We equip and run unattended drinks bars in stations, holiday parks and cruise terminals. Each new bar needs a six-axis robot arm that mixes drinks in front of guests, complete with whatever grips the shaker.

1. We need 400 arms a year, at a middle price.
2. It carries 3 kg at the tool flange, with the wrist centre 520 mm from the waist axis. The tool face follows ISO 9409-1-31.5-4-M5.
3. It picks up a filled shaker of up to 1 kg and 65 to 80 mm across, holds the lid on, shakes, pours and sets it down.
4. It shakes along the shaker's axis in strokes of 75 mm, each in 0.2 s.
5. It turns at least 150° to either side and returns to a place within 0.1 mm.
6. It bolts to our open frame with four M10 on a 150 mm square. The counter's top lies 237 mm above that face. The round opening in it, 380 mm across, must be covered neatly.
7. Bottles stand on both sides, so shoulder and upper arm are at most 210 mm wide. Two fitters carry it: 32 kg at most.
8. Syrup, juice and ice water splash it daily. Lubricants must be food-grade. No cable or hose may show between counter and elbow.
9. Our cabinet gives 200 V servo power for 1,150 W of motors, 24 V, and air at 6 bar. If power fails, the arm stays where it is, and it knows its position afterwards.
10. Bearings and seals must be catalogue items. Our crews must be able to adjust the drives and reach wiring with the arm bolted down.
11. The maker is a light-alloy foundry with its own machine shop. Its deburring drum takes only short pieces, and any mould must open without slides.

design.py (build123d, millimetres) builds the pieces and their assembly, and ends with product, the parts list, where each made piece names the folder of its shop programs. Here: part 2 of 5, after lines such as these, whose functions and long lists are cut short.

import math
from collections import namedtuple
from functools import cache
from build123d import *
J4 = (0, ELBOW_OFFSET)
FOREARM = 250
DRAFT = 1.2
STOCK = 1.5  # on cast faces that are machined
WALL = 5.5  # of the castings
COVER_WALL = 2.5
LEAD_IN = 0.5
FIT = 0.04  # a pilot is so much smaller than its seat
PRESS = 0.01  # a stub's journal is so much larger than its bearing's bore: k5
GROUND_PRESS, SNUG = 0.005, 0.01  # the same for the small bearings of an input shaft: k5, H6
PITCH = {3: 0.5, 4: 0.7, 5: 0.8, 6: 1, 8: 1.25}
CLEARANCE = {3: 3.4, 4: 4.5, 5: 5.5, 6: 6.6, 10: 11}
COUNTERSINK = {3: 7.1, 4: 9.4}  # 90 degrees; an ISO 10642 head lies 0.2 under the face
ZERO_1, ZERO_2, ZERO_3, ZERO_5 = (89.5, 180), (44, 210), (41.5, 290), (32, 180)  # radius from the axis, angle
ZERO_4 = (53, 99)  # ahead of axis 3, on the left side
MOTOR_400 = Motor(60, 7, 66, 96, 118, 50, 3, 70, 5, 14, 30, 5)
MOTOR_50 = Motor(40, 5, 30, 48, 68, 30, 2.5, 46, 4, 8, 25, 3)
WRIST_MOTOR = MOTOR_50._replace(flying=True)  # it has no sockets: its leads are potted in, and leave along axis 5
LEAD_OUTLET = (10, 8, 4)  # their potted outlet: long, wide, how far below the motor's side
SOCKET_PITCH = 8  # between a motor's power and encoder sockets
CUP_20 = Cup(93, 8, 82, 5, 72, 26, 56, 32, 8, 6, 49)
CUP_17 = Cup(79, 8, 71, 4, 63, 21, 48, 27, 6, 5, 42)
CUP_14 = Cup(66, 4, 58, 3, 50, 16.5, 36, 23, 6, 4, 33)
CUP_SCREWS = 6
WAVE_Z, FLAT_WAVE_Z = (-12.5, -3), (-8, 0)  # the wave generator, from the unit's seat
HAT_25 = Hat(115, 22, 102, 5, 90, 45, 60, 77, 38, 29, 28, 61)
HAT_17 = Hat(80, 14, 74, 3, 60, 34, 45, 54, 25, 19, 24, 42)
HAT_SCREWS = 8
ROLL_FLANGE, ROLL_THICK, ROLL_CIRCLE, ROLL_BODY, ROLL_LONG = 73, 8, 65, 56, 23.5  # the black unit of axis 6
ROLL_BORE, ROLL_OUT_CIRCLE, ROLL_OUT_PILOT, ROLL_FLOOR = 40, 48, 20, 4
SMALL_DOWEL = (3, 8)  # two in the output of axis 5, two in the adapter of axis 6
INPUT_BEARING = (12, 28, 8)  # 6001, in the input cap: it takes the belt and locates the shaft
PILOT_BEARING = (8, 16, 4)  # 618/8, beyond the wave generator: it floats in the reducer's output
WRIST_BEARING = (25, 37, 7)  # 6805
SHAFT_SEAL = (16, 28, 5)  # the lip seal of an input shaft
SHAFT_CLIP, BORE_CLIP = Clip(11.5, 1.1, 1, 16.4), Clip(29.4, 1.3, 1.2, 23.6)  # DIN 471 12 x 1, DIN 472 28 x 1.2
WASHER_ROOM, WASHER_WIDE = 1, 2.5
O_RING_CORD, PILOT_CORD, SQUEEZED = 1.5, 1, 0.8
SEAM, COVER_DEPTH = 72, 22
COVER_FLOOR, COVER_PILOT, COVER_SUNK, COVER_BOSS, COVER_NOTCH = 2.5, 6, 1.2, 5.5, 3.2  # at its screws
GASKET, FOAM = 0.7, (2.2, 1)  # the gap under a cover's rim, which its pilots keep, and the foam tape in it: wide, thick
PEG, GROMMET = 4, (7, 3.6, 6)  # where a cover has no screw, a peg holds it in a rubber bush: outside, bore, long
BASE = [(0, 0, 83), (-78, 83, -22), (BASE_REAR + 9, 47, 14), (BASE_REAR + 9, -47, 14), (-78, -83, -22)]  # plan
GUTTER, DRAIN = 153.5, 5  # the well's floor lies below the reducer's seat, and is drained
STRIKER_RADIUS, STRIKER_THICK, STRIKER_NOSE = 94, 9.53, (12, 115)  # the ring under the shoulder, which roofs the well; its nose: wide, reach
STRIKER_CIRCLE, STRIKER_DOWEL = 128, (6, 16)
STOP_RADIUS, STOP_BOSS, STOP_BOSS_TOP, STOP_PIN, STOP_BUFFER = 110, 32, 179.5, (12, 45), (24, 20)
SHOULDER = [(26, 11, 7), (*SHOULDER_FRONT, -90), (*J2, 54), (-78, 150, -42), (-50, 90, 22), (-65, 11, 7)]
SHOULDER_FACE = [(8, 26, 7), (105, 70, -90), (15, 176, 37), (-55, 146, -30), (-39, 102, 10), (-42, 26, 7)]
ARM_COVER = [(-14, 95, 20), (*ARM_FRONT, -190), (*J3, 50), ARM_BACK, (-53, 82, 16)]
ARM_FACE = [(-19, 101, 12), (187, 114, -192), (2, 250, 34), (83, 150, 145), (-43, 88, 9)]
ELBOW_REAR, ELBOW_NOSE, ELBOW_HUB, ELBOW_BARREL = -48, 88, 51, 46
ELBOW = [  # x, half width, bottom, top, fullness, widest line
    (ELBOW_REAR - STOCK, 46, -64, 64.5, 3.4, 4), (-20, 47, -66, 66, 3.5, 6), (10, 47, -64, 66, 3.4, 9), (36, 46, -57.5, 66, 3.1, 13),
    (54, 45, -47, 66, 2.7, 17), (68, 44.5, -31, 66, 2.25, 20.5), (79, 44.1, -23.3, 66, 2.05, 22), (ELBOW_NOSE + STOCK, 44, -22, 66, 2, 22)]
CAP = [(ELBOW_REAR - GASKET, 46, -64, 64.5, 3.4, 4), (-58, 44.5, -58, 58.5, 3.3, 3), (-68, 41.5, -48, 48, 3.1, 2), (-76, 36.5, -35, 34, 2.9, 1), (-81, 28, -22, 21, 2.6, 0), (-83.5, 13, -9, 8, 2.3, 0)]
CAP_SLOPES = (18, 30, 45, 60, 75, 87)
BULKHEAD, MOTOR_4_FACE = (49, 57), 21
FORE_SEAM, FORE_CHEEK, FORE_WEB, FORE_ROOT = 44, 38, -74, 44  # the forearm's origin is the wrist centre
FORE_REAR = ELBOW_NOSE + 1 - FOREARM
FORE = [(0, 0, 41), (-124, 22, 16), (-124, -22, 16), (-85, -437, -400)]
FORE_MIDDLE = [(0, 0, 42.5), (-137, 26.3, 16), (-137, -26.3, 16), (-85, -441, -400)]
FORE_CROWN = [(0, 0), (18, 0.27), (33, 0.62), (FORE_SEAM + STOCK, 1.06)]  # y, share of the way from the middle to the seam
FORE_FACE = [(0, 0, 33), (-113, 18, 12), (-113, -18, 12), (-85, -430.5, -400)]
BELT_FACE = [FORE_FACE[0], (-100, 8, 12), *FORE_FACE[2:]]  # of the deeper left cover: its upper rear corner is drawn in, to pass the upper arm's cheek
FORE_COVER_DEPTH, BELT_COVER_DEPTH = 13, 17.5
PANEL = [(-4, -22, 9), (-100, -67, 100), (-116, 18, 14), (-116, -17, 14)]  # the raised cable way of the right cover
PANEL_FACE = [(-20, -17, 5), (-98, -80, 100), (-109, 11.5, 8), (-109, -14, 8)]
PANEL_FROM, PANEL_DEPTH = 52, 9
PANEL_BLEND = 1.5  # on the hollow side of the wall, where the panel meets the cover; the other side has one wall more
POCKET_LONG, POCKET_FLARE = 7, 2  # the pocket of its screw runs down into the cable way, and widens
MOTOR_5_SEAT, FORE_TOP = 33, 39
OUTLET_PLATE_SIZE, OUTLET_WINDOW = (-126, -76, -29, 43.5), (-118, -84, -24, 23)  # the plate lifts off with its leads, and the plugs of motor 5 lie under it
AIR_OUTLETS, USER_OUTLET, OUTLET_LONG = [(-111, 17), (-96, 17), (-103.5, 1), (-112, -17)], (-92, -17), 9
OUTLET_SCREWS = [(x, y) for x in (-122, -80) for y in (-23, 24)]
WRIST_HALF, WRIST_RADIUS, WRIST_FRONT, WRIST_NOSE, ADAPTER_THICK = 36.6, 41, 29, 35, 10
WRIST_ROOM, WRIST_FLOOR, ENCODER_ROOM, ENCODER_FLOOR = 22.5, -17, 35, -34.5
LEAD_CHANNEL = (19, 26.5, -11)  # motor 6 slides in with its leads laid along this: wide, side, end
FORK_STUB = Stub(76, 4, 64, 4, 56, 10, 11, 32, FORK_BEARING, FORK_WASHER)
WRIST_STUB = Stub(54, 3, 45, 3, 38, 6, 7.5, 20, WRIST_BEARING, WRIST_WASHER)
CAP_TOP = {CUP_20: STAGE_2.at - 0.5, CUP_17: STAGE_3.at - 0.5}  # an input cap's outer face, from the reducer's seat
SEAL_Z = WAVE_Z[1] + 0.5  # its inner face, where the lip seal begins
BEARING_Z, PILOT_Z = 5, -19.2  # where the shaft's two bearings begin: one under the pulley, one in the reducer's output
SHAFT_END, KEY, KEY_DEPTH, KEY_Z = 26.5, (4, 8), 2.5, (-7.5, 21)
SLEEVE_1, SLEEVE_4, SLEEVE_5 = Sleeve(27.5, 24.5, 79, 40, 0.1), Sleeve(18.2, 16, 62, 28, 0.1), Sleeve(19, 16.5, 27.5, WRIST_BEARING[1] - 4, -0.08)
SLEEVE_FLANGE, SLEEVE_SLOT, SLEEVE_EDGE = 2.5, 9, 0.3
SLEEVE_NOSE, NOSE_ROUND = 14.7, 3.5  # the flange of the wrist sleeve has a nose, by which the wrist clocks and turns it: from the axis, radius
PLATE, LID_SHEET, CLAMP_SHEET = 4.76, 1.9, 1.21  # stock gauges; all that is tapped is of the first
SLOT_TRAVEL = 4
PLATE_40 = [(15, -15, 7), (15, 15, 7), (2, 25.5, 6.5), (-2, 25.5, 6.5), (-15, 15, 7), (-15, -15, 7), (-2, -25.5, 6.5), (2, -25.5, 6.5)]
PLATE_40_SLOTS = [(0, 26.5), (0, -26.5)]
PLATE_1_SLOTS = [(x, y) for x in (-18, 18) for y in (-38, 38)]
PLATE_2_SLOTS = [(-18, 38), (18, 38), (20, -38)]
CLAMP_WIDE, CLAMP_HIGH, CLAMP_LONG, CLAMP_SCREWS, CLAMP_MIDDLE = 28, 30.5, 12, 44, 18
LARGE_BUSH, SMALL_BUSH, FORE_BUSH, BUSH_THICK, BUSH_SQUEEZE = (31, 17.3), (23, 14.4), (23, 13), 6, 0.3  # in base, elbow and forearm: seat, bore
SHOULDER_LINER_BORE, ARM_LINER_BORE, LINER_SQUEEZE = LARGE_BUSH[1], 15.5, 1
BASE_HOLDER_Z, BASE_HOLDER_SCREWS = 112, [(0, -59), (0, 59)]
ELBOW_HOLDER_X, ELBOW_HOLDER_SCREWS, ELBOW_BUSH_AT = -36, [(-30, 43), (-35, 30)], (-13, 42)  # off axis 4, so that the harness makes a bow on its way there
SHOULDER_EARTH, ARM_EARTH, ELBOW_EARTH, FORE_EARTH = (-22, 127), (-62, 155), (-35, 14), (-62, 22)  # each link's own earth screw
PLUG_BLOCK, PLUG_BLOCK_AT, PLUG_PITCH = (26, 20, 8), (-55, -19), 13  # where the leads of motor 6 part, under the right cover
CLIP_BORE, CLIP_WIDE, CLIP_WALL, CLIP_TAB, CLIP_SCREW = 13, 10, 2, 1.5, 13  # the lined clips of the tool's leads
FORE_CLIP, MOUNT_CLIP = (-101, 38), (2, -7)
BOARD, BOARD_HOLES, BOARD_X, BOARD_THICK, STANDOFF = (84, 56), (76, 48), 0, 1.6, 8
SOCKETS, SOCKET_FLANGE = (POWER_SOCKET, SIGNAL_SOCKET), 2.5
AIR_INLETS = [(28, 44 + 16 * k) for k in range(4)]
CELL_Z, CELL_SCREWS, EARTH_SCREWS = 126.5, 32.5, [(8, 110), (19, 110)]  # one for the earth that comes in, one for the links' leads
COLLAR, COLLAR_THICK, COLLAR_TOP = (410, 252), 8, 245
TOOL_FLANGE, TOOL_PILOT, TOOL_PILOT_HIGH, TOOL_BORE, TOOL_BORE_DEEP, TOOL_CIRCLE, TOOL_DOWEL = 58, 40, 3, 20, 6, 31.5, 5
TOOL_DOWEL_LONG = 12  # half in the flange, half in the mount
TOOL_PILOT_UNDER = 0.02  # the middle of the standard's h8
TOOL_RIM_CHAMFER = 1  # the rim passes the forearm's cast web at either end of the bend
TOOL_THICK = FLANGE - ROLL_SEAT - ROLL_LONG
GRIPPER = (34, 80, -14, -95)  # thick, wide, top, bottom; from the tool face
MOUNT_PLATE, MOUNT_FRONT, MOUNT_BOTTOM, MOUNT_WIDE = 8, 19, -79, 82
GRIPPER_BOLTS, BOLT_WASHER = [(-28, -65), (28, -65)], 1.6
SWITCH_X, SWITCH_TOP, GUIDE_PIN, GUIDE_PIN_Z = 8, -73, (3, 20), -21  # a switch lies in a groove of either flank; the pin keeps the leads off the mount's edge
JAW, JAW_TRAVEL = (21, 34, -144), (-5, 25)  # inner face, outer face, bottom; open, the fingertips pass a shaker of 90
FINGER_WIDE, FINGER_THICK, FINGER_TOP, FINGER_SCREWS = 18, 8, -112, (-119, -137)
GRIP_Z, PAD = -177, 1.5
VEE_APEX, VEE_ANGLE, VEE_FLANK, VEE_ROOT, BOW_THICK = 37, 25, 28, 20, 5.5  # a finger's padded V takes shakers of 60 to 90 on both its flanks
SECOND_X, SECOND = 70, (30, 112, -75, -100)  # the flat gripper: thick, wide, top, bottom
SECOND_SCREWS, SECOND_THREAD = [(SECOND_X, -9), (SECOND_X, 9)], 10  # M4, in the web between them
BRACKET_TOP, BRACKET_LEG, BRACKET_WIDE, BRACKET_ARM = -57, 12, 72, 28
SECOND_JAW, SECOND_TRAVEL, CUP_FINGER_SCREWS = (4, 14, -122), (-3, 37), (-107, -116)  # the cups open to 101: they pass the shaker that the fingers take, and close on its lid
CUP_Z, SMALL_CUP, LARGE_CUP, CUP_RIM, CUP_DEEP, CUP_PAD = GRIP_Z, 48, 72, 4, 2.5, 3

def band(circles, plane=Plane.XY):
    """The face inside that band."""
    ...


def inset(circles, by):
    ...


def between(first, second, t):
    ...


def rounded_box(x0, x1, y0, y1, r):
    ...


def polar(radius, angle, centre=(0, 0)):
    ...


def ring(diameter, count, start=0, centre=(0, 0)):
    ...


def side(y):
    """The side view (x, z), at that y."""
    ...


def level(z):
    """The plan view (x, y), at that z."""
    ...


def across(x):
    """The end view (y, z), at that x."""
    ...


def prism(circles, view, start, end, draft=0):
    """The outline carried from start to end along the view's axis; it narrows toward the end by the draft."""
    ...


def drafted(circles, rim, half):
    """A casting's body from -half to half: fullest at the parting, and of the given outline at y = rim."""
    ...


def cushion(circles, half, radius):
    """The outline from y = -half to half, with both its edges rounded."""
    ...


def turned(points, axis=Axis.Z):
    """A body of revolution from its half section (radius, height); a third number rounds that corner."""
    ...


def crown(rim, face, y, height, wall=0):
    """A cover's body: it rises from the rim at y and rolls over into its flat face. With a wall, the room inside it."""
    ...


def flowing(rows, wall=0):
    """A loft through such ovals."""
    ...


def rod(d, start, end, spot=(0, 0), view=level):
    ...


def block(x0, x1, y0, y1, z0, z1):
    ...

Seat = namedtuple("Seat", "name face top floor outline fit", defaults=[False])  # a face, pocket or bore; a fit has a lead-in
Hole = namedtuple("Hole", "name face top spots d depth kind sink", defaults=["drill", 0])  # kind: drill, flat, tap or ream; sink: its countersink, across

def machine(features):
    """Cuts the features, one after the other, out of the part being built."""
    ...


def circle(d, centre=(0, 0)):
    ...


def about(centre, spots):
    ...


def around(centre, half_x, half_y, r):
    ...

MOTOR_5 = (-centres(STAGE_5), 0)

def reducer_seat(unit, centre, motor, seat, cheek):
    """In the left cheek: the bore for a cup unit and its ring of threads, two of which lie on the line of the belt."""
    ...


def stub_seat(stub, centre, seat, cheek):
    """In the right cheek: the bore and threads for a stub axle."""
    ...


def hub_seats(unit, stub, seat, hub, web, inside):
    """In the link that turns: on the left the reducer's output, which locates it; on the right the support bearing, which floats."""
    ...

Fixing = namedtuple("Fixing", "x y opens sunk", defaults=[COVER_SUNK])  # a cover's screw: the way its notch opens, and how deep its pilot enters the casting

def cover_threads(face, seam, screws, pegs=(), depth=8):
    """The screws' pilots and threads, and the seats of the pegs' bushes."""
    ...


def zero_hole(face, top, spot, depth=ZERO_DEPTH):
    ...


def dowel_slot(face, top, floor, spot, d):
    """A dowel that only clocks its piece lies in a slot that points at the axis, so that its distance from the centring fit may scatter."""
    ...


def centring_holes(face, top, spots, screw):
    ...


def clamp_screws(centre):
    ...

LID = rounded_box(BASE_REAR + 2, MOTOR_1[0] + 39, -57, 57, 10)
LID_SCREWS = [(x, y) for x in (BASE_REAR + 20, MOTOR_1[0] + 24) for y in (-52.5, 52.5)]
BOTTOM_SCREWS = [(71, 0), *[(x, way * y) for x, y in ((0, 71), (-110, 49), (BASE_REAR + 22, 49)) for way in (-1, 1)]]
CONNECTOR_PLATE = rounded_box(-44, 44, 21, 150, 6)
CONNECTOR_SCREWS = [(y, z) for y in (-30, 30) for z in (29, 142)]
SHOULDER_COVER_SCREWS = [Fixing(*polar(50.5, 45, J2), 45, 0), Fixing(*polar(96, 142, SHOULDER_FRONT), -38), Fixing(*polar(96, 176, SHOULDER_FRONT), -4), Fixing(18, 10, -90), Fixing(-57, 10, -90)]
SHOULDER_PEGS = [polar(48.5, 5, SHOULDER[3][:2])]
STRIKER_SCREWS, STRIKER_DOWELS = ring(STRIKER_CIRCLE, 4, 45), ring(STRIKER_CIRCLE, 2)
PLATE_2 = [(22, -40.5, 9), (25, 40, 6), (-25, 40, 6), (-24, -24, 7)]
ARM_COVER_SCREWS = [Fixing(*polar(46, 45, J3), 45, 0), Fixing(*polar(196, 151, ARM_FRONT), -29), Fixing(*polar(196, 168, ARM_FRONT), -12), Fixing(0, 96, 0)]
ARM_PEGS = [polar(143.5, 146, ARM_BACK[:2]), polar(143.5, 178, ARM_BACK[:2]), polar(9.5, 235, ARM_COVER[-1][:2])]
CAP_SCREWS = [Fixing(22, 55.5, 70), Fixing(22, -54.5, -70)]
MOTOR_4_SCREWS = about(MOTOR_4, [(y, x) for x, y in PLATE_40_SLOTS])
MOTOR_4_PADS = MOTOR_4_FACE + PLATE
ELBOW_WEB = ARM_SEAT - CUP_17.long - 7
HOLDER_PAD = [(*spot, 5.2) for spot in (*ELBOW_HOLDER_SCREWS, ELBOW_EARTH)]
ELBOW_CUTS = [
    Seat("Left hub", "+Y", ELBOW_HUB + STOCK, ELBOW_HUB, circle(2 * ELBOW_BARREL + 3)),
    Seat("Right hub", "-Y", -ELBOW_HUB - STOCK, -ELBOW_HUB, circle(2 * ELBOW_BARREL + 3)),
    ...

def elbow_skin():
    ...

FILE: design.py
@cache
def elbow_room(beyond=1):
    rear = ELBOW_REAR - STOCK - beyond
    with BuildPart() as room:
        add(flowing([(rear, *ELBOW[0][1:]), *ELBOW[1:5]], WALL - 0.5))
        add(block(BULKHEAD[0] - STOCK, ELBOW_NOSE, -50, 50, -70, 70), mode=Mode.SUBTRACT)
        add(prism(circle(CUP_17.body + 8), side, ELBOW_WEB - STOCK, ELBOW_HUB, -20), mode=Mode.SUBTRACT)  # the web that takes the reducer's output
        for y, z in MOTOR_4_SCREWS:  # the pads of motor 4, each on a rib from the wall
            add(rod(12, MOTOR_4_PADS - STOCK, ELBOW_NOSE, (y, z), across), mode=Mode.SUBTRACT)
            add(prism([(y, z, 4), (2 * y, z, 4)], across, MOTOR_4_PADS + 2, ELBOW_NOSE), mode=Mode.SUBTRACT)
        for y, z, *_ in CAP_SCREWS:
            add(prism([(y, z, COVER_BOSS), (y, 1.3 * z, COVER_BOSS + 3)], across, rear - 1, ELBOW_REAR + 15), mode=Mode.SUBTRACT)
        pad = prism([HOLDER_PAD[0], (-48, 46, 5), (-48, 14, 5), HOLDER_PAD[2]], across, ELBOW_HOLDER_X - STOCK, ELBOW_HOLDER_X + 11)
        add(pad - rod(HAT_17.in_circle + 9.5, ELBOW_REAR, 0, J4, across), mode=Mode.SUBTRACT)  # for holder and earth lug, clear of the way to the bulkhead's screws
        add(rod(HAT_17.pilot - 4, BULKHEAD[0] - 2, BULKHEAD[1] + 3, J4, across))
        add(rod(HAT_17.flange - 2, BULKHEAD[1] + STOCK, ELBOW_NOSE + STOCK + beyond, J4, across))
    return room.part


def make_elbow():
    with BuildPart() as elbow:
        add(elbow_skin())
        add(elbow_room(), mode=Mode.SUBTRACT)
        machine(ELBOW_CUTS)
    return elbow.part


# ---------------------------------------------------------------- forearm

FORE_RIGHT_SCREWS = [Fixing(-46, 11, None), Fixing(35, 0, 0)]
FORE_LEFT_SCREWS = [Fixing(-45, 33.5, 90), Fixing(-45, -32.5, -90), Fixing(-134, 0, 180)]
FORE_PEGS = [(-129, -27), (-129, 27)]
MOTOR_5_SCREWS = about(MOTOR_5, PLATE_40_SLOTS)
FORE_PILOT = BULKHEAD[1] + HAT_17.long - FOREARM
FORE_CUTS = [
    Seat("Left seam", "+Y", FORE_SEAM + STOCK, FORE_SEAM, inset(FORE, -3)),
    *reducer_seat(CUP_14, (0, 0), MOTOR_5, FORE_SEAM, FORE_CHEEK),
    Seat("Motor seat", "+Y", FORE_SEAM, MOTOR_5_SEAT, around(MOTOR_5, 25, 33, 9)),
    Hole("Motor plate threads", "+Y", MOTOR_5_SEAT, MOTOR_5_SCREWS, 4, 9, "tap"),
    *cover_threads("+Y", FORE_SEAM, FORE_LEFT_SCREWS, depth=6),
    Seat("Right seam", "-Y", -FORE_SEAM - STOCK, -FORE_SEAM, inset(FORE, -3)),
    *stub_seat(WRIST_STUB, (0, 0), FORE_SEAM, FORE_CHEEK),
    *cover_threads("-Y", -FORE_SEAM, FORE_RIGHT_SCREWS, FORE_PEGS, 6),
    Hole("Plug block thread", "-Y", -FORE_SEAM, [PLUG_BLOCK_AT], 3, FORE_SEAM - FORE_CHEEK + 1, "tap"),
    Hole("Earth thread", "-Y", -FORE_SEAM, [FORE_EARTH], 4, FORE_SEAM - FORE_CHEEK + 2, "tap"),
    zero_hole("-Y", -FORE_SEAM, polar(*ZERO_5), FORE_SEAM - FORE_CHEEK + 1),
    zero_hole("+Y", FORE_ROOT, (ZERO_4[1] - FOREARM, 0)),
    Seat("Root", "-X", FORE_REAR - STOCK - 1, FORE_REAR, circle(2 * FORE_ROOT + 4)),
    Seat("Reducer pilot", "-X", FORE_REAR, FORE_PILOT, circle(HAT_17.flange), True),
    Seat("Seat of the sleeve", "-X", FORE_PILOT, FORE_PILOT + SLEEVE_FLANGE, circle(SLEEVE_4.flange)),
    Seat("Cable way", "-X", FORE_PILOT + SLEEVE_FLANGE, FORE_PILOT + 10, circle(FORE_BUSH[0])),
    Hole("Reducer threads", "-X", FORE_PILOT, ring(HAT_17.circle, HAT_SCREWS, 22.5), 3, 10, "tap"),
    Seat("Seat of the outlet plate", "+Z", FORE_ROOT, FORE_TOP, inset(rounded_box(OUTLET_PLATE_SIZE[0], FORE_WEB + 6, *OUTLET_PLATE_SIZE[2:], 6), -1)),  # it runs out through the web
    Seat("Window of the outlets", "+Z", FORE_TOP, FORE_TOP - 8, rounded_box(*OUTLET_WINDOW, 6.5)),
    Hole("Outlet plate threads", "+Z", FORE_TOP, OUTLET_SCREWS, 3, 7, "tap"),
]


@cache
def forearm_blank():
    """The forearm's flowing body, with its round root and before the wrist's gap."""
    left = Solid.make_loft([band(between(FORE_MIDDLE, FORE, t), side(y)).outer_wire() for y, t in FORE_CROWN])
    with BuildPart() as body:
        add([left, left.mirror(Plane.XZ)])
        root = turned([(0, FORE_REAR - 5), (FORE_ROOT, FORE_REAR - 5), (FORE_ROOT, -143, 60), (35, -112), (0, -112)], Axis.X)
        add(root & drafted(rounded_box(FORE_REAR - STOCK, -100, -50, 50, 2), FORE_ROOT, 50))
    return body.part


def forearm_gap():
    return cushion(rounded_box(FORE_WEB, 70, -70, 70, 10), FORE_CHEEK, 4)


@cache
def forearm_room(beyond=1):
    top = FORE_SEAM + STOCK + beyond
    with BuildPart() as room:
        add(cushion(rounded_box(-133, FORE_WEB - 5, -34, 34, 9), MOTOR_5_SEAT - 7, 4))
        add(turned([(0, FORE_PILOT + 8), (33.5, FORE_PILOT + 8), (33.5, -143), (28, -128), (0, -128)], Axis.X))
        add(prism(rounded_box(-133.5, FORE_WEB - 6, -31, 31, 10), side, -20, -top, DRAFT))  # harness window
        add([prism(circle(2 * COVER_BOSS + 1, spot), side, 11 - FORE_SEAM, -top - 1, DRAFT) for spot in FORE_PEGS], mode=Mode.SUBTRACT)
        add(prism(around(MOTOR_5, 22.5, 21.5, 3), side, 20, MOTOR_5_SEAT + 3))  # motor window
        add(prism(around(MOTOR_5, 23.5, 31.5, 7.5), side, MOTOR_5_SEAT + STOCK, top, DRAFT))
    return room.part


def make_forearm():
    with BuildPart() as forearm:
        add(forearm_blank())
        add(forearm_gap(), mode=Mode.SUBTRACT)
        add(forearm_room(), mode=Mode.SUBTRACT)
        machine(FORE_CUTS)
    return forearm.part


# ---------------------------------------------------------------- wrist

WRIST_SIDE = [(WRIST_FRONT - 0.1, -WRIST_HALF, 0.1), (WRIST_FRONT - 0.1, WRIST_HALF, 0.1), (0, 0, WRIST_RADIUS)]
ROLL_SCREWS, ROLL_DOWELS = ring(ROLL_CIRCLE, CUP_SCREWS, 30), ring(ROLL_CIRCLE, 2, 60)
BEND_DOWELS, BEND_OUTPUT = ring(CUP_14.out_circle, 2, 90), FORE_SEAM - CUP_14.long
SLEEVE_5_Y = WRIST_STUB.journal_from + WRIST_BEARING[2] + WASHER_ROOM - FORE_SEAM  # its flange lies level with the floor of the bearing's seat
WRIST_CUTS = [
    *hub_seats(CUP_14, WRIST_STUB, FORE_SEAM, WRIST_HALF, WRIST_ROOM, -SLEEVE_5_Y - SLEEVE_FLANGE),
    Seat("Nose of the sleeve", "-Y", SLEEVE_5_Y, SLEEVE_5_Y + SLEEVE_FLANGE, [(0, 0, SLEEVE_5.flange / 2), (0, SLEEVE_NOSE, NOSE_ROUND)]),
    Seat("Way to the motor", "-Y", SLEEVE_5_Y + SLEEVE_FLANGE, 1 - WRIST_ROOM, circle(SLEEVE_5.flange - 2)),
    Hole("Output dowels", "+Y", BEND_OUTPUT, BEND_DOWELS, SMALL_DOWEL[0], BEND_OUTPUT - WRIST_ROOM + 0.5, "ream"),
    zero_hole("-Y", -WRIST_HALF, polar(*ZERO_5)),
    Seat("Room for the encoder", "+X", WRIST_NOSE, ENCODER_FLOOR, circle(ENCODER_ROOM)),
    Seat("Room for the motor", "+X", WRIST_NOSE, WRIST_FLOOR, around((0, 0), WRIST_ROOM, WRIST_ROOM, 8.5)),
    Seat("Channel for the leads", "+X", WRIST_NOSE, LEAD_CHANNEL[2], rounded_box(-LEAD_CHANNEL[1], 8 - WRIST_ROOM, -LEAD_CHANNEL[0] / 2, LEAD_CHANNEL[0] / 2, 5)),
    Hole("Reducer threads", "+X", WRIST_NOSE, ROLL_SCREWS, 4, 8.5, "tap"),
    Hole("Dowels", "+X", WRIST_NOSE, ROLL_DOWELS, SMALL_DOWEL[0], 5, "ream"),
]


def make_wrist_housing():
    with BuildPart() as wrist:
        add(prism(WRIST_SIDE, side, -WRIST_HALF, WRIST_HALF))
        with BuildSketch(across(WRIST_FRONT)):
            Circle(ROLL_FLANGE / 2)
        extrude(amount=WRIST_NOSE - WRIST_FRONT)
        machine(WRIST_CUTS)
    return wrist.part


# ---------------------------------------------------------------- covers

Cover = namedtuple("Cover", "outside room view seam way screws pegs", defaults=[()])


def pilot_size(screw):
    return COVER_PILOT if screw.sunk else COVER_PILOT - 1


def cover_parts(cover):
    """At each screw: the boss inside, the notch outside, the pilot under the rim and the hole. A peg is a slender boss that runs on below the rim."""
    bosses, notches, pilots, holes = [], [], [], []
    rim, out = cover.seam, cover.way
    for screw in cover.screws:
        x, y, opens, sunk = screw

        def shape(r):
            return [(x, y, r + 0.8), (x, y - POCKET_LONG, r + 0.8 + POCKET_FLARE)] if opens is None else [(x, y, r), (*polar(16, opens, (x, y)), r + 1)]

        bosses.append(prism(shape(COVER_NOTCH + 2), cover.view, rim, rim + out * 30, -1))
        notches.append(prism(shape(COVER_NOTCH), cover.view, rim + out * COVER_FLOOR, rim + out * 30, -1))
        pilots.append(rod(pilot_size(screw), rim, rim - out * (GASKET + sunk), (x, y), cover.view))
        holes.append(rod(CLEARANCE[3], rim + out * COVER_FLOOR, rim - out * (GASKET + sunk), (x, y), cover.view))
    for spot in cover.pegs:
        bosses.append(prism(circle(PEG + 0.6, spot), cover.view, rim, rim + out * 30, -1))
        peg = prism(circle(PEG + 0.2, spot), cover.view, rim, rim - out * (GASKET + GROMMET[2]), 1)
        pilots.append(peg.chamfer(2 * LEAD_IN, None, [peg.edges().sort_by(Axis.Y)[0 if out > 0 else -1]]))
    return bosses, notches, pilots, holes


def moulded(cover):
    bosses, notches, pilots, holes = cover_parts(cover)
    with BuildPart() as shell:
        add(cover.outside)
        add(cover.room.cut(*bosses), mode=Mode.SUBTRACT)
        add(notches, mode=Mode.SUBTRACT)
        add(pilots)
        add(holes, mode=Mode.SUBTRACT)
    return shell.part


def side_cover(rim, face, seam, depth, way, screws=(), pegs=()):
    at, high = way * (seam + GASKET), way * (depth - GASKET)
    return Cover(crown(rim, face, at, high), crown(rim, face, at, high, COVER_WALL), side, at, way, screws, pegs)


def shoulder_cover(way):
    return side_cover(SHOULDER, SHOULDER_FACE, SEAM, COVER_DEPTH, way, SHOULDER_COVER_SCREWS, SHOULDER_PEGS)


def arm_cover(way):
    return side_cover(ARM_COVER, ARM_FACE, SEAM, COVER_DEPTH, way, ARM_COVER_SCREWS, ARM_PEGS)


def left_forearm_cover():
    return side_cover(FORE, BELT_FACE, FORE_SEAM, BELT_COVER_DEPTH, 1, FORE_LEFT_SCREWS)  # deeper, for the belt


def blended(body, panel, edge, foot):
    """A right cover's body with its raised panel. The edge of its face is rounded first, so that the fillet at the panel's foot can run over it."""
    body = body.fillet(edge, body.faces().sort_by(Axis.Y)[0].edges())
    both, skins = body.fuse(panel), (body.shell(), panel.shell())
    return both.fillet(foot, [e for e in both.edges() if all(skin.distance_to(e @ 0.5) < 1e-3 for skin in skins)])


@cache
def right_forearm_cover():
    cover = side_cover(FORE, FORE_FACE, FORE_SEAM, FORE_COVER_DEPTH, -1, FORE_RIGHT_SCREWS, FORE_PEGS)
    panel = side_cover(PANEL, PANEL_FACE, PANEL_FROM - GASKET, PANEL_DEPTH + GASKET, -1)
    hollow, full = PANEL_BLEND, PANEL_BLEND + COVER_WALL
    return cover._replace(outside=blended(cover.outside, panel.outside, full, hollow), room=blended(cover.room, panel.room, hollow, full))


def elbow_cap():
    inner = []
    for (x, half, low, high, power, mid), slope in zip(CAP, CAP_SLOPES):
        back, thinner = COVER_WALL * math.sin(math.radians(slope)), COVER_WALL * math.cos(math.radians(slope))
        inner.append((x + back, half - thinner, low + thinner, high - thinner, power, mid))
    rim, half, _, _, _, mid = CAP[0]
    land = block(rim - 2, rim, half - 2, half + 0.1, mid - 4, mid + 4)  # for the gate, behind the left cheek
    return Cover(flowing(CAP).fuse(land), flowing(inner), across, rim, -1, CAP_SCREWS)


def make_left_shoulder_cover():
    return moulded(shoulder_cover(1))


def make_right_shoulder_cover():
    return moulded(shoulder_cover(-1))


def make_left_arm_cover():
    return moulded(arm_cover(1))


def make_right_arm_cover():
    return moulded(arm_cover(-1))


def make_left_forearm_cover():
    return moulded(left_forearm_cover())


def make_right_forearm_cover():
    return moulded(right_forearm_cover())


def make_elbow_cap():
    return moulded(elbow_cap())


# ---------------------------------------------------------------- turned pieces


def chamfered(points):
    """A half section (radius, z) in which a third number chamfers that corner."""
    out = []
    for before, p, after in zip([points[-1], *points], points, [*points[1:], points[0]]):
        if len(p) == 2:
            out.append(p)
        else:
            out += [tuple(p[i] + (q[i] - p[i]) * p[2] / math.dist(p[:2], q[:2]) for i in (0, 1)) for q in (before, after)]
    return out


def revolved(half_section, features=()):
    with BuildPart() as piece:
        with BuildSketch(Plane.XZ):
            Polygon(*half_section, align=None)
        revolve(axis=Axis.Z)
        machine(features)
    return piece.part


def stub_section(stub):
    inside, _, wide = stub.bearing
    pilot, journal, end, bore = (stub.pilot - FIT) / 2, (inside + PRESS) / 2, -stub.journal_from - wide, stub.bore / 2
    return chamfered([(bore, end, 1), (journal, end, LEAD_IN), (journal, -stub.journal_from), (inside / 2 + 1.5, -stub.journal_from), (inside / 2 + 1.5, -stub.pilot_long),
                      (pilot, -stub.pilot_long, LEAD_IN), (pilot, 0), (stub.flange / 2, 0, 0.3), (stub.flange / 2, stub.thick, LEAD_IN), (bore, stub.thick, 2.5)])


def stub_holes(stub):
    """The heads are sunk, since the leads move over them."""
    return [Hole("Screws", "+Z", stub.thick, ring(stub.circle, 4, 45), CLEARANCE[stub.screw], stub.thick + 0.3, sink=COUNTERSINK[stub.screw])]


def make_stub_axle():
    return revolved(stub_section(FORK_STUB), stub_holes(FORK_STUB))


def make_wrist_stub():
    return revolved(stub_section(WRIST_STUB), stub_holes(WRIST_STUB))


BEARING_END, PILOT_END, CAP_LIP = BEARING_Z + INPUT_BEARING[2], PILOT_Z + PILOT_BEARING[2], 1.5
CAP_GROOVE_Z = BEARING_Z - BORE_CLIP.wide  # the bearing lies between this circlip and the cap's lip


def groove(outside, inside, start, wide):
    return Pos(0, 0, start) * tube(inside, outside, wide)


def input_cap_section(unit):
    seat, pilot, top = (INPUT_BEARING[1] + SNUG) / 2, (unit.wave + 3 - FIT) / 2, CAP_TOP[unit]
    return chamfered([(seat, SEAL_Z, LEAD_IN), (pilot, SEAL_Z, LEAD_IN), (pilot, unit.thick), (unit.flange / 2, unit.thick, 0.3), (unit.flange / 2, top, LEAD_IN),
                      (seat - CAP_LIP, top, 0.3), (seat - CAP_LIP, BEARING_END), (seat, BEARING_END)])


def input_cap_holes(unit):
    return [Hole("Screws", "+Z", CAP_TOP[unit], ring(unit.circle, CUP_SCREWS), CLEARANCE[unit.screw], CAP_TOP[unit] - unit.thick + 0.3)]


def input_cap(unit):
    with BuildPart() as cap:
        add(revolved(input_cap_section(unit), input_cap_holes(unit)))
        add(groove(BORE_CLIP.groove, INPUT_BEARING[1], CAP_GROOVE_Z, BORE_CLIP.wide), mode=Mode.SUBTRACT)
    return cap.part


def make_shoulder_input_cap():
    return input_cap(CUP_20)


def make_elbow_input_cap():
    return input_cap(CUP_17)


SHAFT_D, SHAFT_COLLAR, GRIND_STOCK = INPUT_BEARING[0], SHAFT_SEAL[0], 0.15
Round = namedtuple("Round", "d start end")
SHAFT_ROUNDS = [  # all ground in one holding, between centres
    Round(PILOT_BEARING[0] + GROUND_PRESS, PILOT_Z, PILOT_END),
    Round(SHAFT_D - SNUG, PILOT_END, WAVE_Z[1]),  # for the wave generator
    Round(SHAFT_COLLAR, WAVE_Z[1], BEARING_Z),  # the seal runs here: hardened, and plunge-ground without lead
    Round(SHAFT_D + GROUND_PRESS, BEARING_Z, BEARING_END + SHAFT_CLIP.wide),
    Round(SHAFT_D - SNUG, BEARING_END + SHAFT_CLIP.wide, SHAFT_END)]  # for the pulley
RELIEF, CENTRE_HOLE = (0.4, 0.9), (3, 2.6)  # at a ground shoulder: under size, wide; across, deep
SHAFT_GROOVES = {  # by the end that they lie toward: name, bottom across, start, width
    "-Z": [("Relief", PILOT_BEARING[0] - RELIEF[0], PILOT_END - RELIEF[1], RELIEF[1]), ("Circlip groove", SHAFT_CLIP.groove, WAVE_Z[0] - SHAFT_CLIP.wide, SHAFT_CLIP.wide),
           ("Relief", SHAFT_D - RELIEF[0], WAVE_Z[1] - RELIEF[1], RELIEF[1])],
    "+Z": [("Relief", SHAFT_D - RELIEF[0], BEARING_Z, RELIEF[1]), ("Circlip groove", SHAFT_CLIP.groove, BEARING_END, SHAFT_CLIP.wide)]}

SHAFT_KEYWAYS = [Seat("Keyway", "+X", SHAFT_D / 2 + 2 * GRIND_STOCK, SHAFT_D / 2 - KEY_DEPTH, [(0, z + way * (KEY[1] - KEY[0]) / 2, KEY[0] / 2) for way in (-1, 1)]) for z in KEY_Z]


def shaft_section(stock=0):
    """With stock, as it is turned. The shoulder at the pilot bearing is chamfered so far that it touches the inner ring only."""
    pilot, wave, collar, journal, pulley = (d / 2 + stock for d, _, _ in SHAFT_ROUNDS)
    return chamfered([(0, PILOT_Z), (pilot, PILOT_Z, 0.3 + stock), (pilot, PILOT_END), (wave, PILOT_END, 0.8 + stock), (wave, WAVE_Z[1]), (collar, WAVE_Z[1]), (collar, BEARING_Z, LEAD_IN + stock),
                      (journal, BEARING_Z), (journal, BEARING_END), (pulley, BEARING_END + SHAFT_CLIP.wide), (pulley, SHAFT_END, LEAD_IN + stock), (0, SHAFT_END)])


def make_input_shaft():
    with BuildPart() as shaft:
        add(revolved(shaft_section()))
        add([groove(SHAFT_COLLAR + 1, bottom, start, wide) for grooves in SHAFT_GROOVES.values() for _, bottom, start, wide in grooves], mode=Mode.SUBTRACT)
        add([turned([(0, end), (CENTRE_HOLE[0] / 2, end), (0, end + way * CENTRE_HOLE[1])]) for end, way in ((PILOT_Z, 1), (SHAFT_END, -1))], mode=Mode.SUBTRACT)
        machine(SHAFT_KEYWAYS)
    return shaft.part


def sleeve_section(outside, bore, long, flange, play):
    rim = (flange - play) / 2
    return chamfered([(bore / 2, -SLEEVE_FLANGE, 1), (rim, -SLEEVE_FLANGE, SLEEVE_EDGE), (rim, 0), (outside / 2, 0), (outside / 2, long - SLEEVE_FLANGE, 0.3), (bore / 2, long - SLEEVE_FLANGE, 0.3)])


def make_waist_sleeve():
    return revolved(sleeve_section(*SLEEVE_1))


def make_forearm_sleeve():
    return revolved(sleeve_section(*SLEEVE_4))


SLEEVE_5_END = SLEEVE_5.long - SLEEVE_FLANGE
SLEEVE_5_SLOT = Seat("Slot for the leads", "+Z", SLEEVE_5_END, SLEEVE_5_END - SLEEVE_SLOT, [(x, 0, SLEEVE_SLOT / 2) for x in (3, SLEEVE_5.outside / 2)])
SLEEVE_5_BLANK = SLEEVE_5._replace(flange=WRIST_BEARING[1], play=0)  # as turned, with room for the nose
SLEEVE_5_RIM = inset([(0, 0, SLEEVE_5.flange / 2), (SLEEVE_NOSE, 0, NOSE_ROUND)], SLEEVE_5.play / 2)


def make_wrist_sleeve():
    """It turns with the wrist, inside the stub, and winds the leads of motor 6 on its end."""
    with BuildPart() as sleeve:
        with BuildSketch(level(-SLEEVE_FLANGE)):
            add(band(SLEEVE_5_RIM))
        extrude(amount=SLEEVE_5.long)
        chamfer(sleeve.edges().group_by(Axis.Z)[0], SLEEVE_EDGE)
        add(revolved(sleeve_section(*SLEEVE_5_BLANK)), mode=Mode.INTERSECT)
        machine([SLEEVE_5_SLOT])
    return sleeve.part


PILOT_SEAL = (WRIST_MOTOR.pilot / 2 + 1.4 * PILOT_CORD, SQUEEZED * PILOT_CORD)  # the recess of the O-ring round the motor's pilot: radius, depth
ADAPTER_SECTION = chamfered([
    (WRIST_MOTOR.pilot / 2, PILOT_SEAL[1], 0.3), PILOT_SEAL, (PILOT_SEAL[0], 0), (ROLL_FLANGE / 2, 0, 0.3), (ROLL_FLANGE / 2, ADAPTER_THICK, 0.3), ((ROLL_BORE - FIT) / 2, ADAPTER_THICK),
    ((ROLL_BORE - FIT) / 2, ADAPTER_THICK + 2, LEAD_IN), (WRIST_MOTOR.pilot / 2, ADAPTER_THICK + 2)])
ADAPTER_HOLES = [
    Hole("Reducer screws", "-Z", 0, ROLL_SCREWS, CLEARANCE[4], ADAPTER_THICK + 0.3),
    Hole("Motor threads", "-Z", 0, ring(WRIST_MOTOR.circle, 4, 45), 4, 6.2, "tap"),  # blind, since they lie inside the reducer's O-ring
    Hole("Dowel", "-Z", 0, ROLL_DOWELS[:1], SMALL_DOWEL[0], ADAPTER_THICK + 0.5, "ream"),
    dowel_slot("-Z", 0, SMALL_DOWEL[1] / 2 + 0.5, ROLL_DOWELS[1], SMALL_DOWEL[0]),
    zero_hole("-X", -ROLL_FLANGE / 2, (0, ADAPTER_THICK / 2)),
]


def make_motor_adapter():
    return revolved(ADAPTER_SECTION, ADAPTER_HOLES)


TOOL_SHOULDER = TOOL_THICK - TOOL_PILOT_HIGH
TOOL_SCREWS, TOOL_PIN, FLANGE_SCREWS = ring(TOOL_CIRCLE, 4, 45), (-TOOL_CIRCLE / 2, 0), ring(ROLL_OUT_CIRCLE, CUP_SCREWS)
TOOL_SPIGOT, TOOL_O_RING = ROLL_FLOOR - 0.2, ROLL_OUT_PILOT - 2 * PILOT_CORD  # the spigot and its O-ring close the grease room of reducer 6
TOOL_GROOVE = (ROLL_OUT_PILOT - 2 * SQUEEZED * PILOT_CORD, -2.5, 1.3)  # bottom, from, wide
TOOL_SECTION = chamfered([
    (0, -TOOL_SPIGOT), ((ROLL_OUT_PILOT - FIT) / 2, -TOOL_SPIGOT, LEAD_IN), ((ROLL_OUT_PILOT - FIT) / 2, 0), (TOOL_FLANGE / 2, 0, 0.3), (TOOL_FLANGE / 2, TOOL_SHOULDER, TOOL_RIM_CHAMFER), ((TOOL_PILOT - TOOL_PILOT_UNDER) / 2, TOOL_SHOULDER),
    ((TOOL_PILOT - TOOL_PILOT_UNDER) / 2, TOOL_THICK, LEAD_IN), (TOOL_BORE / 2, TOOL_THICK, LEAD_IN), (TOOL_BORE / 2, TOOL_THICK - TOOL_BORE_DEEP), (0, TOOL_THICK - TOOL_BORE_DEEP)])
TOOL_HOLES = [
    Hole("Sunk heads", "+Z", TOOL_SHOULDER, FLANGE_SCREWS, 6, 3.2, "flat"),
    Hole("Reducer screws", "+Z", TOOL_SHOULDER - 3.2, FLANGE_SCREWS, CLEARANCE[3], TOOL_SHOULDER - 2.9),
    Hole("Tool threads", "+Z", TOOL_THICK, TOOL_SCREWS, 5, TOOL_THICK + 1.6, "tap"),
    Hole("Tool dowel", "+Z", TOOL_THICK, [TOOL_PIN], TOOL_DOWEL, TOOL_DOWEL_LONG / 2, "ream"),  # blind: the dowel is pressed home in it
    zero_hole("-Y", -TOOL_FLANGE / 2, (0, TOOL_SHOULDER / 2), 4),
]


def make_tool_flange():
    with BuildPart() as flange:
        add(revolved(TOOL_SECTION))
        with BuildSketch(level(TOOL_GROOVE[1])):
            Circle(ROLL_OUT_PILOT / 2)
            Circle(TOOL_GROOVE[0] / 2, mode=Mode.SUBTRACT)
        extrude(amount=TOOL_GROOVE[2], mode=Mode.SUBTRACT)
        machine(TOOL_HOLES)
    return flange.part


# ---------------------------------------------------------------- sheet

Plate = namedtuple("Plate", "thick outline openings holes")  # the openings are cut with the outline, the holes drilled


def sheet(plate):
    with BuildPart() as piece:
        with BuildSketch():
            add(band(plate.outline))
            for opening in plate.openings:
                add(band(opening), mode=Mode.SUBTRACT)
        extrude(amount=plate.thick)
        machine(plate.holes)
    return piece.part


def threads_through(spots, size):
    return Hole(f"M{size} threads", "+Z", PLATE, spots, size, PLATE + 2 * PITCH[size], "tap")


def motor_plate(motor, outline, slots, screw, along):
    dx, dy = polar(SLOT_TRAVEL / 2, along)
    slots = [[(x + way * dx, y + way * dy, CLEARANCE[screw] / 2) for way in (-1, 1)] for x, y in slots]
    return Plate(PLATE, outline, [circle(motor.pilot + 0.3), *slots], [threads_through(ring(motor.circle, 4, 45), motor.screw)])


def screw_openings(spots, size):
    return [circle(CLEARANCE[size], spot) for spot in spots]


WAIST_PLATE = motor_plate(MOTOR_400, around((0, 0), 32, 44.5, 5), PLATE_1_SLOTS, 5, 0)
SHOULDER_PLATE = motor_plate(MOTOR_400, PLATE_2, PLATE_2_SLOTS, 5, 90)
SMALL_PLATE = motor_plate(MOTOR_50, PLATE_40, PLATE_40_SLOTS, 4, 0)
BOARD_SCREWS = [(x * BOARD_HOLES[0] / 2, y * BOARD_HOLES[1] / 2) for x in (-1, 1) for y in (-1, 1)]
BOTTOM_PLATE = Plate(LID_SHEET, inset(BASE, 7.5), [*screw_openings(BOTTOM_SCREWS, 4), circle(DRAIN, (-80, 0))], [Hole("Standoffs", "+Z", LID_SHEET, about((BOARD_X, 0), BOARD_SCREWS), 4.2, LID_SHEET + 0.3)])
BASE_LID = Plate(LID_SHEET, LID, screw_openings(LID_SCREWS, 4), [])
SOCKET_SCREWS = [spot for socket in SOCKETS for spot in ring(socket.holes * math.sqrt(2), 4, 45, socket.at)]
HOLDER_SCREWS = [(way * CELL_SCREWS, CELL_Z) for way in (-1, 1)]
PANEL_PLATE = Plate(PLATE, CONNECTOR_PLATE, [*screw_openings(CONNECTOR_SCREWS, 4), *[circle(socket.body + 0.5, socket.at) for socket in SOCKETS]], [
    threads_through(SOCKET_SCREWS + HOLDER_SCREWS, 3), threads_through(EARTH_SCREWS, 4),
    Hole("Air bulkheads", "+Z", PLATE, AIR_INLETS, 8.2, PLATE + 0.3)])
NOSE_HALF, NOSE_END, NOSE_FILLET = STRIKER_NOSE[0] / 2, STRIKER_NOSE[1], STOP_BUFFER[0] / 2 + 1
NOSE_FLANK = [(STRIKER_RADIUS + NOSE_FILLET - 1, NOSE_HALF + NOSE_FILLET, -NOSE_FILLET), (NOSE_END - 2, NOSE_HALF - 2, 2)]
STRIKER_RING = Plate(STRIKER_THICK, [(0, 0, STRIKER_RADIUS), *[(x, -y, r) for x, y, r in NOSE_FLANK], *NOSE_FLANK[::-1]], [circle(HAT_25.flange + 0.5)], [
    Hole("Screws", "+Z", STRIKER_THICK, STRIKER_SCREWS, CLEARANCE[6], STRIKER_THICK + 0.3),
    Hole("Dowel", "+Z", STRIKER_THICK, STRIKER_DOWELS[1:], STRIKER_DOWEL[0], STRIKER_THICK + 0.5, "ream"),  # the one beside the zero hole
    zero_hole("+Z", STRIKER_THICK, polar(*ZERO_1), STRIKER_THICK + 0.5),
    dowel_slot("+Z", STRIKER_THICK, -0.5, STRIKER_DOWELS[0], STRIKER_DOWEL[0])])
CLIP_SCREW_AT = (FORE_CLIP[0] - CLIP_SCREW, FORE_CLIP[1])
OUTLET_PLATE = Plate(PLATE, rounded_box(*OUTLET_PLATE_SIZE, 6), [], [
    threads_through([*AIR_OUTLETS, USER_OUTLET], 8), threads_through([CLIP_SCREW_AT], 4), Hole("Screws", "+Z", PLATE, OUTLET_SCREWS, CLEARANCE[3], PLATE + 0.3)])
BASE_HOLDER = Plate(PLATE, [c for spot in BASE_HOLDER_SCREWS for c in ((*spot, 6), (0, 0, LARGE_BUSH[0] / 2 + 5))], [circle(LARGE_BUSH[0]), *screw_openings(BASE_HOLDER_SCREWS, 4)], [])
ELBOW_HOLDER = Plate(PLATE, [(*ELBOW_BUSH_AT, SMALL_BUSH[0] / 2 + 4), *[(*spot, 4.7) for spot in ELBOW_HOLDER_SCREWS]], [circle(SMALL_BUSH[0], ELBOW_BUSH_AT), *screw_openings(ELBOW_HOLDER_SCREWS, 4)], [])
LARGE_RING, SMALL_RING, FORE_RING = (Plate(BUSH_THICK, circle(seat + BUSH_SQUEEZE), [circle(bore)], []) for seat, bore in (LARGE_BUSH, SMALL_BUSH, FORE_BUSH))
COLLAR_RING = Plate(COLLAR_THICK, circle(COLLAR[0]), [circle(COLLAR[1])], [])
SMALL_PAD, LARGE_PAD = (Plate(CUP_PAD, circle(d - 2 * CUP_RIM - 0.6), [], []) for d in (SMALL_CUP, LARGE_CUP))
ENCODER_BOARD = Plate(BOARD_THICK, around((0, 0), BOARD[0] / 2, BOARD[1] / 2, 3), [circle(3.2, spot) for spot in BOARD_SCREWS], [])


def make_waist_motor_plate():
    return sheet(WAIST_PLATE)


def make_shoulder_motor_plate():
    return sheet(SHOULDER_PLATE)


def make_small_motor_plate():
    return sheet(SMALL_PLATE)


def make_bottom_plate():
    return sheet(BOTTOM_PLATE)


def make_base_lid():
    return sheet(BASE_LID)


def make_connector_plate():
    return sheet(PANEL_PLATE)


def make_striker_ring():
    return sheet(STRIKER_RING)


def make_outlet_plate():
    return sheet(OUTLET_PLATE)


def make_base_harness_holder():
    return sheet(BASE_HOLDER)


def make_elbow_harness_holder():
    return sheet(ELBOW_HOLDER)


def make_large_harness_bush():
    return sheet(LARGE_RING)


def make_small_harness_bush():
    return sheet(SMALL_RING)


def make_forearm_harness_bush():
    return sheet(FORE_RING)


def make_counter_collar():
    return sheet(COLLAR_RING)


def make_small_cup_pad():
    return sheet(SMALL_PAD)


def make_large_cup_pad():
    return sheet(LARGE_PAD)


def make_encoder_board():
    return sheet(ENCODER_BOARD)


CLAMP_BEND, CLAMP_CROWN, CLAMP_FOOT = 1.2, 5, CLAMP_SCREWS / 2 + 5
LINER_SIDE = [(CLAMP_WIDE / 2 - 1, 1, 1), (CLAMP_WIDE / 2 - CLAMP_CROWN, CLAMP_HIGH + LINER_SQUEEZE - CLAMP_CROWN, CLAMP_CROWN)]
SHOULDER_LINER, ARM_LINER = (Plate(CLAMP_LONG, [*LINER_SIDE, *[(-x, y, r) for x, y, r in LINER_SIDE[::-1]]], [circle(bore, (0, CLAMP_MIDDLE))], []) for bore in (SHOULDER_LINER_BORE, ARM_LINER_BORE))


def make_shoulder_clamp_liner():
    return sheet(SHOULDER_LINER)


def make_arm_clamp_liner():
    return sheet(ARM_LINER)


def make_harness_clamp():
    """A bridge that squeezes its rubber liner on the bundle, so that each joint twists only its own length."""
    t, half = CLAMP_SHEET, CLAMP_WIDE / 2
    with BuildPart() as clamp:
        with BuildSketch(Plane.XZ) as profile:
            Rectangle(2 * CLAMP_FOOT, t, align=(Align.CENTER, Align.MIN))
            Rectangle(2 * (half + t), CLAMP_HIGH + t, align=(Align.CENTER, Align.MIN))
            Rectangle(2 * half, CLAMP_HIGH, align=(Align.CENTER, Align.MIN), mode=Mode.SUBTRACT)
            for x, z, radius in ((half, CLAMP_HIGH, CLAMP_CROWN), (half + t, CLAMP_HIGH + t, CLAMP_CROWN + t), (half + t, t, CLAMP_BEND), (half, 0, CLAMP_BEND + t)):
                fillet([v for v in profile.vertices() if math.dist((abs(v.X), v.Y), (x, z)) < 0.01], radius)
        extrude(amount=CLAMP_LONG / 2, both=True)
        with Locations(*clamp_screws((0, 0))):
            Cylinder(CLEARANCE[3] / 2, 4 * t, mode=Mode.SUBTRACT)
    return clamp.part


# ---------------------------------------------------------------- the tool: its origin is the middle of the tool face, z up

MOUNT_REAR, MOUNT_SPIGOT, MOUNT_SUNK = -GRIPPER[0] / 2 - MOUNT_PLATE, 4, 6
MOUNT_CLIP_SCREW, GUIDE_PIN_AT, GUIDE_PIN_SUNK = (MOUNT_CLIP[0] - CLIP_SCREW, MOUNT_CLIP[1]), (MOUNT_REAR + MOUNT_PLATE / 2, GUIDE_PIN_Z), 6
MOUNT_HOLES = [
    Hole("Flange screws", "+Z", 0, TOOL_SCREWS, CLEARANCE[5], -GRIPPER[2]),
    dowel_slot("+Z", 0, -TOOL_DOWEL_LONG / 2 - 0.5, TOOL_PIN, TOOL_DOWEL),
    Hole("Sunk heads", "-Z", GRIPPER[2], TOOL_SCREWS, 9.5, MOUNT_SUNK, "flat"),
    centring_holes("+X", -GRIPPER[0] / 2, GRIPPER_BOLTS, 6),
    Hole("Gripper bolts", "+X", -GRIPPER[0] / 2, GRIPPER_BOLTS, CLEARANCE[6], MOUNT_PLATE + 0.3),
    Hole("Clip thread", "+Y", MOUNT_WIDE / 2, [MOUNT_CLIP_SCREW], 4, 7, "tap"),
    Hole("Guide pin", "+Y", MOUNT_WIDE / 2, [GUIDE_PIN_AT], GUIDE_PIN[0], GUIDE_PIN_SUNK, "ream"),
]


def make_gripper_mount():
    with BuildPart() as mount:
        with BuildSketch():
            with Locations(((MOUNT_REAR + MOUNT_FRONT) / 2, 0)):
                RectangleRounded(MOUNT_FRONT - MOUNT_REAR, MOUNT_WIDE, 1)
        extrude(amount=MOUNT_BOTTOM)
        add(block(MOUNT_REAR + MOUNT_PLATE, MOUNT_FRONT, -MOUNT_WIDE, MOUNT_WIDE, MOUNT_BOTTOM, GRIPPER[2]), mode=Mode.SUBTRACT)
        with BuildSketch():
            Circle((TOOL_BORE - FIT) / 2)
        extrude(amount=MOUNT_SPIGOT)
        chamfer(mount.edges().sort_by(Axis.Z)[-1], LEAD_IN)
        machine(MOUNT_HOLES)
    return mount.part


BRACKET_HOLES = [
    Hole("Sunk heads", "+Z", BRACKET_TOP, SECOND_SCREWS, 7.5, MOUNT_SUNK, "flat"),
    Hole("Gripper screws", "+Z", BRACKET_TOP - MOUNT_SUNK, SECOND_SCREWS, CLEARANCE[4], BRACKET_TOP - SECOND[2] - MOUNT_SUNK + 0.3),
    centring_holes("-Z", SECOND[2], SECOND_SCREWS, 4),
    centring_holes("-X", GRIPPER[0] / 2, GRIPPER_BOLTS, 6),
    Hole("Bolts", "-X", GRIPPER[0] / 2, GRIPPER_BOLTS, CLEARANCE[6], BRACKET_LEG + 0.3),
]


def bracket_outline():
    rear = GRIPPER[0] / 2
    with BuildSketch() as plan:
        with Locations((rear, 0)):
            Rectangle(BRACKET_LEG, BRACKET_WIDE, align=(Align.MIN, Align.CENTER))
            Rectangle(SECOND_X + SECOND[0] / 2 - rear, BRACKET_ARM, align=(Align.MIN, Align.CENTER))
        fillet([v for v in plan.vertices() if abs(v.X - rear - BRACKET_LEG) < 0.01 and abs(v.Y) < BRACKET_ARM], 8)
        fillet([v for v in plan.vertices() if abs(v.Y) > BRACKET_WIDE / 2 - 0.01 or v.X > SECOND_X], 2)
    return plan.face()


def make_gripper_bracket():
    with BuildPart() as bracket:
        extrude(level(SECOND[2]) * bracket_outline(), BRACKET_TOP - SECOND[2])
        machine(BRACKET_HOLES)
    return bracket.part


FINGER_BACK = JAW[1] + FINGER_THICK
FINGER_HOLES = [centring_holes("-Y", JAW[1], [(0, z) for z in FINGER_SCREWS], 5), Hole("Screws", "-Y", JAW[1], [(0, z) for z in FINGER_SCREWS], CLEARANCE[5], FINGER_THICK + 0.3)]
VEE = (VEE_APEX, GRIP_Z)
PAD_FLAT = VEE_FLANK - 1.5 - VEE_ROOT * math.tan(math.radians(VEE_ANGLE))  # on each flank


def finger_outline():
    """Seen from the front (y, z): a stem on the jaw, and a bow that is a V inside."""
    heel, tip = polar(VEE_FLANK, 90 + VEE_ANGLE, VEE), polar(VEE_FLANK, -90 - VEE_ANGLE, VEE)
    back, ledge = polar(BOW_THICK, -VEE_ANGLE, tip), heel[1] + 2
    knee = (FINGER_BACK, back[1] + (FINGER_BACK - back[0]) / math.tan(math.radians(VEE_ANGLE)))
    with BuildSketch() as outline:
        with BuildLine():
            Polyline(knee, (FINGER_BACK, FINGER_TOP), (JAW[1], FINGER_TOP), (JAW[1], ledge), (heel[0], ledge), heel, VEE, tip, back, close=True)
        make_face()
        for corner, radius in ((VEE, VEE_ROOT), (knee, 2.5 * VEE_ROOT), ((JAW[1], ledge), 3.3), (tip, 1.5), (back, 1.5), ((FINGER_BACK, FINGER_TOP), 1.5), ((heel[0], ledge), 0.8)):
            fillet(outline.vertices().sort_by_distance(corner)[0], radius)
    return outline.face()


def make_finger():
    with BuildPart() as finger:
        extrude(across(0) * finger_outline(), FINGER_WIDE / 2, both=True)
        machine(FINGER_HOLES)
    return finger.part


def make_finger_pad():
    """Its first flank lies along x, from the fingertip."""
    centre, turn = (PAD_FLAT, VEE_ROOT), 2 * VEE_ANGLE
    with BuildPart() as pad:
        with BuildSketch(Plane.XZ):
            with BuildLine():
                ends = []
                for r in (VEE_ROOT, VEE_ROOT - PAD):
                    root = CenterArc(centre, r, -90, turn)
                    ends.append([Line(root @ 0, root @ 0 - (root % 0) * PAD_FLAT) @ 1, Line(root @ 1, root @ 1 + (root % 1) * PAD_FLAT) @ 1])
                for outer, inner in zip(*ends):
                    Line(outer, inner)
            make_face()
        extrude(amount=FINGER_WIDE / 2 - 1, both=True)
    return pad.part


def cup_outline(d):
    """A cup finger about the middle of its cup, its stem upward."""
    with BuildSketch() as outline:
        Circle(d / 2)
        Rectangle(FINGER_WIDE, SECOND[3] - 1.5 - CUP_Z, align=(Align.CENTER, Align.MIN))
        fillet([v for v in outline.vertices() if abs(abs(v.X) - FINGER_WIDE / 2) < 0.01 and v.Y < d / 2], 5)
        fillet(outline.vertices().group_by(Axis.Y)[-1], 1.5)
    return outline.face()


CUP_SCREW_SPOTS = [(0, z - CUP_Z) for z in CUP_FINGER_SCREWS]


def cup_features(d):
    return [Seat("Cup", "+Z", FINGER_THICK, FINGER_THICK - CUP_DEEP, circle(d - 2 * CUP_RIM)),
            Hole("Screws", "+Z", FINGER_THICK, CUP_SCREW_SPOTS, CLEARANCE[4], FINGER_THICK + 0.3),
            Seat("Back", "-Z", 0, CUP_DEEP, circle(d - 2 * CUP_RIM)),
            centring_holes("-Z", 0, CUP_SCREW_SPOTS, 4)]


def cup_finger(d):
    with BuildPart() as finger:
        extrude(cup_outline(d), FINGER_THICK)
        machine(cup_features(d))
    return finger.part


def make_small_cup_finger():
    return cup_finger(SMALL_CUP)


def make_large_cup_finger():
    return cup_finger(LARGE_CUP)


# ---------------------------------------------------------------- bought: servo motors, z along the shaft from the flange's face


def motor_body(motor, start, end):
    """A length of the motor's square body, with a groove in each corner for the key."""
    body = prism(around((0, 0), motor.square / 2, motor.square / 2, 3), level, -start, -end)
    return body.cut(*[prism([(k * x, k * y, motor.screw + 0.5) for k in (1, 2)], level, -max(start, motor.flange), -end) for x, y in ring(motor.circle, 4, 45)])


def rotor_size(motor):
    return motor.square / 2


def motor_stator(motor):
    with BuildPart() as stator:
        add(motor_body(motor, 0, motor.stator))
        Cylinder((motor.pilot - FIT) / 2, motor.pilot_high, align=(Align.CENTER, Align.CENTER, Align.MIN))
        add([rod(motor.shaft + 0.1, motor.pilot_high, -motor.stator), rod(rotor_size(motor) + 1, -motor.flange - 2, 4 - motor.stator)], mode=Mode.SUBTRACT)
        add([rod(CLEARANCE[motor.screw], 0, -motor.flange, spot) for spot in ring(motor.circle, 4, 45)], mode=Mode.SUBTRACT)
    return stator.part


def shaft_key(shaft, key, start, end):
    """The parallel key that a bought unit's shaft comes with."""
    return block(shaft / 2 - 0.6 * key, shaft / 2 + 0.4 * key, -key / 2, key / 2, start, end)


def motor_rotor(motor):
    with BuildPart() as rotor:
        add([rod(motor.shaft, motor.shaft_long, 6 - motor.length), rod(rotor_size(motor), -motor.flange - 3, 5 - motor.stator)])
        add([rod(0.55 * motor.square, -motor.stator - 3, -motor.stator - 5), rod(0.6 * motor.square, 6 - motor.length, 7 - motor.length)])  # brake disc, code disc
        add(shaft_key(motor.shaft, motor.key, 5, motor.shaft_long - 1))
    return rotor.part


def socket_z(motor):
    return -WRIST_NOSE if motor.flying else -(motor.stator + motor.brake) / 2


def motor_brake(motor):
    half, z = motor.square / 2, socket_z(motor)
    with BuildPart() as brake:
        add(motor_body(motor, motor.stator, motor.brake))
        add([rod(motor.shaft + 0.1, -motor.stator, -motor.brake), rod(0.55 * motor.square + 1, -motor.stator - 2.8, -motor.stator - 5.2)], mode=Mode.SUBTRACT)
        if motor.flying:
            long, wide, sunk = LEAD_OUTLET
            add(block(half - sunk - 1, half, -half, half, 2 - motor.brake, -motor.stator), mode=Mode.SUBTRACT)
            add(block(half - sunk - 1, half - sunk, -wide / 2, wide / 2, z - long / 2, z + long / 2))
        else:
            add(block(half - 5, half, -half, half, z - 7, z + 7), mode=Mode.SUBTRACT)
            add([block(half - 5, half - 0.5, y - 3.5, y + 3.5, z - 5, z + 5) for y in (-SOCKET_PITCH / 2, SOCKET_PITCH / 2)])  # keyed sockets
    return brake.part


def motor_encoder(motor):
    r = 0.4 * motor.square
    return turned([(motor.shaft / 2 + 0.1, -motor.brake), (r, -motor.brake), (r, -motor.length, 3), (0, -motor.length), (0, 3 - motor.length), (r - 2.5, 3 - motor.length), (r - 2.5, 9 - motor.length), (motor.shaft / 2 + 0.1, 9 - motor.length)])


# ---------------------------------------------------------------- bought: strain-wave units, z toward the input from the seat


O_RING_SUNK = (SQUEEZED - 0.5) * O_RING_CORD  # its middle, below the face that squeezes it


def o_ring_bore(unit):
    return unit.wave + 9


def ring_groove(bore, z):
    inner, outer, floor = bore / 2 - 0.2, bore / 2 + O_RING_CORD + 0.3, z - SQUEEZED * O_RING_CORD
    return turned([(inner, z), (outer, z), (outer, floor), (inner, floor)])


def output_thick(unit):
    return min(max(unit.long - 13, 7), 12)
